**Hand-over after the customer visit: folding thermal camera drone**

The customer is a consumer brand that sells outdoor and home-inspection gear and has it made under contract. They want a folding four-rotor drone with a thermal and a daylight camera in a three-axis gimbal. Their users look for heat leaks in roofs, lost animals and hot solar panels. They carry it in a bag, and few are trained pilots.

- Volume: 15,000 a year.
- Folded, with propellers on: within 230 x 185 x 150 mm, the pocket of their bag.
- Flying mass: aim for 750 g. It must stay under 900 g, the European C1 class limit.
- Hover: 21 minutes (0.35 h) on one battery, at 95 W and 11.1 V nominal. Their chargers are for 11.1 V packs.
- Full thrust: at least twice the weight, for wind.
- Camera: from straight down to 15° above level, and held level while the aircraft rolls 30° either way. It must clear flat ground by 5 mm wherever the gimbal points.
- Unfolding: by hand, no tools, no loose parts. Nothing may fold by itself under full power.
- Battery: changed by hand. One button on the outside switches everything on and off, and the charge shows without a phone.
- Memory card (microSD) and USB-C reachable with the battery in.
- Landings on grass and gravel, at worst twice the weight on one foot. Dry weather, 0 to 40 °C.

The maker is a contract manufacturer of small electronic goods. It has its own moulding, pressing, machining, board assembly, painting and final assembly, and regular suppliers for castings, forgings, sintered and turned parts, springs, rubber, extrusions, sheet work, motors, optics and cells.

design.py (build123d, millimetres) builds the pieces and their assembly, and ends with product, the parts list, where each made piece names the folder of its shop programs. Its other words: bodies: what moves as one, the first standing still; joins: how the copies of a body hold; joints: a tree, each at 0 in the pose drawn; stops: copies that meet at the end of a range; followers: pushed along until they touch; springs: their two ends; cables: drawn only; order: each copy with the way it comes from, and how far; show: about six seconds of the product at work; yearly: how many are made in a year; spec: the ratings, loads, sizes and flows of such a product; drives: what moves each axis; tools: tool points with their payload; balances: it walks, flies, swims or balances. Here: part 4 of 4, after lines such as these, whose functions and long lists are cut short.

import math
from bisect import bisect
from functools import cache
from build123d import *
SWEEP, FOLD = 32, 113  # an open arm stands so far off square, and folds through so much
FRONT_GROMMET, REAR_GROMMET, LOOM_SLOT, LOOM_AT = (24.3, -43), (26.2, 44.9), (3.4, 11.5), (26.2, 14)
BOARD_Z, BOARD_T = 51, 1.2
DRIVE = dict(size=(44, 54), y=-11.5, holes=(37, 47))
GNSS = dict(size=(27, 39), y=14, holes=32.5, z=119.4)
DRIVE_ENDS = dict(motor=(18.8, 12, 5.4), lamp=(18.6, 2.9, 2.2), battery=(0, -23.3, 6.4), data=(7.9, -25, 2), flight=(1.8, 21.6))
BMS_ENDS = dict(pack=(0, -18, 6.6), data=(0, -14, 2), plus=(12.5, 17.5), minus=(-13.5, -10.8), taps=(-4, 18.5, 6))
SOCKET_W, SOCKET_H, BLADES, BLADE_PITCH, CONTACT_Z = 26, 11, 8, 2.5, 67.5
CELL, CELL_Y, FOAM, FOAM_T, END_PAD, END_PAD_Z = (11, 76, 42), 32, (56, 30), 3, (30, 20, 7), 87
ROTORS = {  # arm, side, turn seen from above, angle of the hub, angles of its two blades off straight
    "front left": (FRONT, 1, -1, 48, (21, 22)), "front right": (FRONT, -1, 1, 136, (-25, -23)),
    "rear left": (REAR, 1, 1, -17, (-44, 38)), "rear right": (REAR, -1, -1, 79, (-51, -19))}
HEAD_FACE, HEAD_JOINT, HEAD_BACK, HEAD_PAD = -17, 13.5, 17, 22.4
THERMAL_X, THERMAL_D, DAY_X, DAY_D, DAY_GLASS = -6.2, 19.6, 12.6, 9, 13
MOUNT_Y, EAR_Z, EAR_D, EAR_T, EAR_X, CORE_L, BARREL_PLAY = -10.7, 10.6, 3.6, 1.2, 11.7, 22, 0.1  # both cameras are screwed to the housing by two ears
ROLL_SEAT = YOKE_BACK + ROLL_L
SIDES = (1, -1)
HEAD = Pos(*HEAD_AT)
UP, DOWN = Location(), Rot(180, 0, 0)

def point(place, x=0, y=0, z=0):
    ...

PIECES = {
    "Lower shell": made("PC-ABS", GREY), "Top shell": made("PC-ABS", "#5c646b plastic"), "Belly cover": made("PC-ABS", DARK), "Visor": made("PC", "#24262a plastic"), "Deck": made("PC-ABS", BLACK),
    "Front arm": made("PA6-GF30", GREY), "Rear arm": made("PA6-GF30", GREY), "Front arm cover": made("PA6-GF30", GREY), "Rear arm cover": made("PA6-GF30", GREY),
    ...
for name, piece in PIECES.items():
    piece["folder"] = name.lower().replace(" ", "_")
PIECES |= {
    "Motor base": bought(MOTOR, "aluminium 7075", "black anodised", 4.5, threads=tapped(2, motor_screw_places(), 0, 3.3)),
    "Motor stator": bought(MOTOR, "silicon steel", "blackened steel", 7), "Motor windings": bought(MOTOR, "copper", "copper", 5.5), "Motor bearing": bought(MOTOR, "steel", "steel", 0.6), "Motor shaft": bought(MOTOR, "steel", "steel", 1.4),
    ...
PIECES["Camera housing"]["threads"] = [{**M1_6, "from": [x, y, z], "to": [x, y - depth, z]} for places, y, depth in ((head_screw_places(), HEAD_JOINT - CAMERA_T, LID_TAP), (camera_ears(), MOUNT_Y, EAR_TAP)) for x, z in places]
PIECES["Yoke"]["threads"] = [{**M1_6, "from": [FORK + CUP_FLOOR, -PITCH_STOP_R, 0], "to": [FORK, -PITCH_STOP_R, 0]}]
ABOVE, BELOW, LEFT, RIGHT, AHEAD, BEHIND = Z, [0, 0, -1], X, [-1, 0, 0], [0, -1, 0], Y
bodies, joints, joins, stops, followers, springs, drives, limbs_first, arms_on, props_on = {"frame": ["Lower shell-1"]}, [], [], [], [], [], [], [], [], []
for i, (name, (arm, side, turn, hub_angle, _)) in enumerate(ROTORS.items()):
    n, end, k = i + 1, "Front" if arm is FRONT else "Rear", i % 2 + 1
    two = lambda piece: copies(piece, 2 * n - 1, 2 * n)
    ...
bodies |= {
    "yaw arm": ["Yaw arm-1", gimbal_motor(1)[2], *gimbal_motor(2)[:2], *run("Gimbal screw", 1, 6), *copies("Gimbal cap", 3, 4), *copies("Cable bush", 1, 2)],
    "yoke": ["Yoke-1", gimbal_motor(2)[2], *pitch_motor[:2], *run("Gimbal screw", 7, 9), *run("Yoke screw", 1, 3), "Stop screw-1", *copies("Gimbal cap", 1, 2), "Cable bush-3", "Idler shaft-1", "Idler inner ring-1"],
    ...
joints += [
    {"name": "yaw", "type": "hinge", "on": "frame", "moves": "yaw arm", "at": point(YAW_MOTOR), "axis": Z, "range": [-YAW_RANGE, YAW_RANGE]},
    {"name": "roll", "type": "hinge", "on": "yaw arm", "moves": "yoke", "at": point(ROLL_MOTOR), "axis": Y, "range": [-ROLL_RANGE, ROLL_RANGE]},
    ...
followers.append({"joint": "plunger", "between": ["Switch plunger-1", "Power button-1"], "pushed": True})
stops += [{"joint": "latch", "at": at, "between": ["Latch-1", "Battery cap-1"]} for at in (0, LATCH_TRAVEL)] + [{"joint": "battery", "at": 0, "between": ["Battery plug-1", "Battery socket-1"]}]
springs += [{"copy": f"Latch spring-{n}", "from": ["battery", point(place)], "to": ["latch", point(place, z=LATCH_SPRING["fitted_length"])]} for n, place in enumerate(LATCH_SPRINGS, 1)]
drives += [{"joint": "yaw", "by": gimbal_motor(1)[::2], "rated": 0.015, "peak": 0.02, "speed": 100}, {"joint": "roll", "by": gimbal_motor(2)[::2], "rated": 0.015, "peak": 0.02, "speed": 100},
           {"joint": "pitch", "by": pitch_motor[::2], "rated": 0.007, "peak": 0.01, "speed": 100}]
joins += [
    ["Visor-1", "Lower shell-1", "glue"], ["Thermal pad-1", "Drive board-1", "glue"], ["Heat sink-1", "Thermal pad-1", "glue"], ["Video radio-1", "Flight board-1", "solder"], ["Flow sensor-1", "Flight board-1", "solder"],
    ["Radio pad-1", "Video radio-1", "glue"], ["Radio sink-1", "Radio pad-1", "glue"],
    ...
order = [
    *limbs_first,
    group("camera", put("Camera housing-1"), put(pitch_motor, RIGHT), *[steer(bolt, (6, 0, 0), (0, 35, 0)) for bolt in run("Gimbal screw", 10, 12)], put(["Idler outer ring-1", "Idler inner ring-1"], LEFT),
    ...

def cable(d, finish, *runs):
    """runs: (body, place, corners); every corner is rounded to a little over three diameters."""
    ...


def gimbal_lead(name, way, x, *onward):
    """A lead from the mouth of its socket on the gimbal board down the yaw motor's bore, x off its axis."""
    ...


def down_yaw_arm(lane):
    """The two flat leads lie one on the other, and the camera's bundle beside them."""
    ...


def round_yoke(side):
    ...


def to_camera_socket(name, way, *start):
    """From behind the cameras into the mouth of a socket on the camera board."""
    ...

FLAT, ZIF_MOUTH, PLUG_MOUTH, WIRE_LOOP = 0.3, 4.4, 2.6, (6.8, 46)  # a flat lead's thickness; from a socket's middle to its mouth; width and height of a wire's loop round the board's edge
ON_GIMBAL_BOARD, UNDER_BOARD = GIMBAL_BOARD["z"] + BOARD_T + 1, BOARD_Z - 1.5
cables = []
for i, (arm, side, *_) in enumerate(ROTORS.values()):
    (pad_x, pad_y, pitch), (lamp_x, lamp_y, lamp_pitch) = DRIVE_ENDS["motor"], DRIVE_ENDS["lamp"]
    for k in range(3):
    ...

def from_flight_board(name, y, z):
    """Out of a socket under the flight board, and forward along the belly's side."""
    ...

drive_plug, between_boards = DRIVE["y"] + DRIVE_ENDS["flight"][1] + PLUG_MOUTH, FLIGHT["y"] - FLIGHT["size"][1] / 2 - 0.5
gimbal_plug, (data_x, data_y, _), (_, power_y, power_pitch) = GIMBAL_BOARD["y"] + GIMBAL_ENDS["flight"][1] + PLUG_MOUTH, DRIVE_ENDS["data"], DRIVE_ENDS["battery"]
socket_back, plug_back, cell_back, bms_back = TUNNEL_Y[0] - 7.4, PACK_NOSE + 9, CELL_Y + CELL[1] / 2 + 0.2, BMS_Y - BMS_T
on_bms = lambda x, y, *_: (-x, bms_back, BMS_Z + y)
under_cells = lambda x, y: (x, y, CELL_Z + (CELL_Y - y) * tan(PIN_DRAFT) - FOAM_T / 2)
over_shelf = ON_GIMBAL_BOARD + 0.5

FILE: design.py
cables += [
    cable(0.9, "grey", ("frame", UP, [*from_flight_board("drive", between_boards, UNDER_BOARD), *[(DRIVE_ENDS["flight"][0], y, UNDER_BOARD) for y in (between_boards, drive_plug)]])),
    cable(0.9, "grey", ("frame", UP, [*from_flight_board("gimbal", LOOM_AT[1], UNDER_BOARD), (-LOOM_AT[0], LOOM_AT[1], 72), (-25.5, -8, 116.5), (-14, -14, over_shelf), (0, -19, over_shelf), (0, gimbal_plug, over_shelf)])),
    cable(0.9, "grey", ("frame", UP, [*from_flight_board("receiver", LOOM_AT[1], UNDER_BOARD - 2), (*LOOM_AT, 72), (25, GNSS["y"], GNSS["z"] - 1.5), (9, GNSS["y"], GNSS["z"] - 1.5)])),
    cable(0.8, "yellow", ("frame", UP, [(0, socket_back, CONTACT_Z), (0, socket_back - 3.4, CONTACT_Z), (0, socket_back - 3.4, 57), (data_x, socket_back - 3.4, 56), (data_x, DRIVE["y"] + data_y, 55), (data_x, DRIVE["y"] + data_y, BOARD_Z + BOARD_T)])),
    gimbal_lead("yaw", AHEAD, 0),
    gimbal_lead("roll", AHEAD, 0, down_yaw_arm(0), ("yaw arm", HEAD, [(0, ROLL_SEAT, 1.8)])),
    gimbal_lead("pitch", RIGHT, -0.35, down_yaw_arm(-0.35), round_yoke(-1)),
    gimbal_lead("camera", LEFT, 1.6, down_yaw_arm(1.6), round_yoke(1), to_camera_socket("loom", LEFT, (HEAD_PAD, 0, 0))),
    cable(FLAT, "orange", to_camera_socket("thermal", RIGHT, (THERMAL_X, HEAD_FACE + 0.5 + CORE_L, 0), (THERMAL_X, 7.5, 0))),
    cable(FLAT, "orange", to_camera_socket("daylight", BELOW, (DAY_X, HEAD_FACE + 8.6, -3), (DAY_X, -4, -3), (DAY_X - 4, 7.5, -7))),
    cable(0.8, "yellow", ("battery", UP, [on_bms(*BMS_ENDS["data"]), (0, cell_back + 4, on_bms(*BMS_ENDS["data"])[2]), under_cells(0, cell_back + 4), under_cells(0, plug_back)]))]
for side, finish, pole, link in zip(SIDES, ("black", "red"), ("minus", "plus"), (100, 72)):
    hole_x, hole_y = side * power_pitch / 2, DRIVE["y"] + power_y
    pad, lead = on_bms(*BMS_ENDS[pole]), on_bms(-side * BMS_ENDS["pack"][2] / 2, BMS_ENDS["pack"][1])
    tap_pad, behind = on_bms(BMS_ENDS["taps"][0] - side * BMS_ENDS["taps"][2] / 2, BMS_ENDS["taps"][1]), cell_back + 3
    round_pad = [(-END_PAD[0] / 2 - 1.5, behind, z) for z in (link + 2, END_PAD_Z + END_PAD[1] / 2 + 1.5)] * (link < END_PAD_Z)
    cables += [
        cable(2, finish, ("frame", UP, [(2.5 * side * BLADE_PITCH, socket_back, CONTACT_Z), (hole_x, hole_y - 0.6, CONTACT_Z), (hole_x, hole_y, BOARD_Z + BOARD_T)])),
        cable(2, finish, ("battery", UP, [lead, under_cells(lead[0], cell_back + 1), under_cells(lead[0], 0), (side * 2 * BLADE_PITCH, plug_back, CONTACT_Z - 2.6)])),
        cable(2, finish, ("battery", UP, [(side * CELL[0], cell_back, pad[2]), pad])),
        cable(0.8, "grey", ("battery", UP, [(side * CELL[0], cell_back, link), (side * CELL[0], behind, link), (0, behind, link), (0, cell_back, link)])),
        cable(0.6, "white", ("battery", UP, [(0, cell_back, link + 2), (0, behind, link + 2), *round_pad, (tap_pad[0], bms_back - 3, tap_pad[2]), tap_pad]))]

spin = lambda turns: {f"{name} rotor": 360 * turns for name in ROTORS}
straight = {f"{name} blade {b + 1}": -row[2] * row[4][b] for name, row in ROTORS.items() for b in range(2)}
stowed = {name: value for joint in joints if joint["name"].endswith("fold") for name, value in joint["after"].items()}
product = {
    "name": "Folding thermal camera quadcopter", "yearly": 15000, "balances": True,
    "pieces": PIECES, "bodies": bodies, "joins": joins, "joints": joints, "stops": stops, "followers": followers, "springs": springs, "drives": drives, "cables": cables, "order": order,
    "tools": [{"on": "Camera housing-1", "at": point(HEAD, y=HEAD_FACE), "payload_kg": 0}],
    "show": [{"move": stowed, "seconds": 0.5},
             *[{"move": {f"{end} {side} fold": angle for side in ("left", "right")}, "seconds": 0.6} for end, angle in (("rear", FOLD), ("front", FOLD), ("front", 0), ("rear", 0))],
             {"move": straight, "seconds": 0.4},
             {"move": {**spin(3), "pitch": -90}, "seconds": 1.1, "steady": True},
             {"move": {**spin(6), "pitch": 0, "yaw": 25, "roll": 25}, "seconds": 1.1, "steady": True},
             {"move": {**spin(9), "pitch": -30, "yaw": -25, "roll": -25}, "seconds": 1.1, "steady": True},
             {"move": {**spin(11), "pitch": 0, "yaw": 0, "roll": 0}, "seconds": 0.7, "steady": True}],
    "spec": {"grams": 750, "volts": 11.1, "watts": 95, "run_hours": 0.35}}
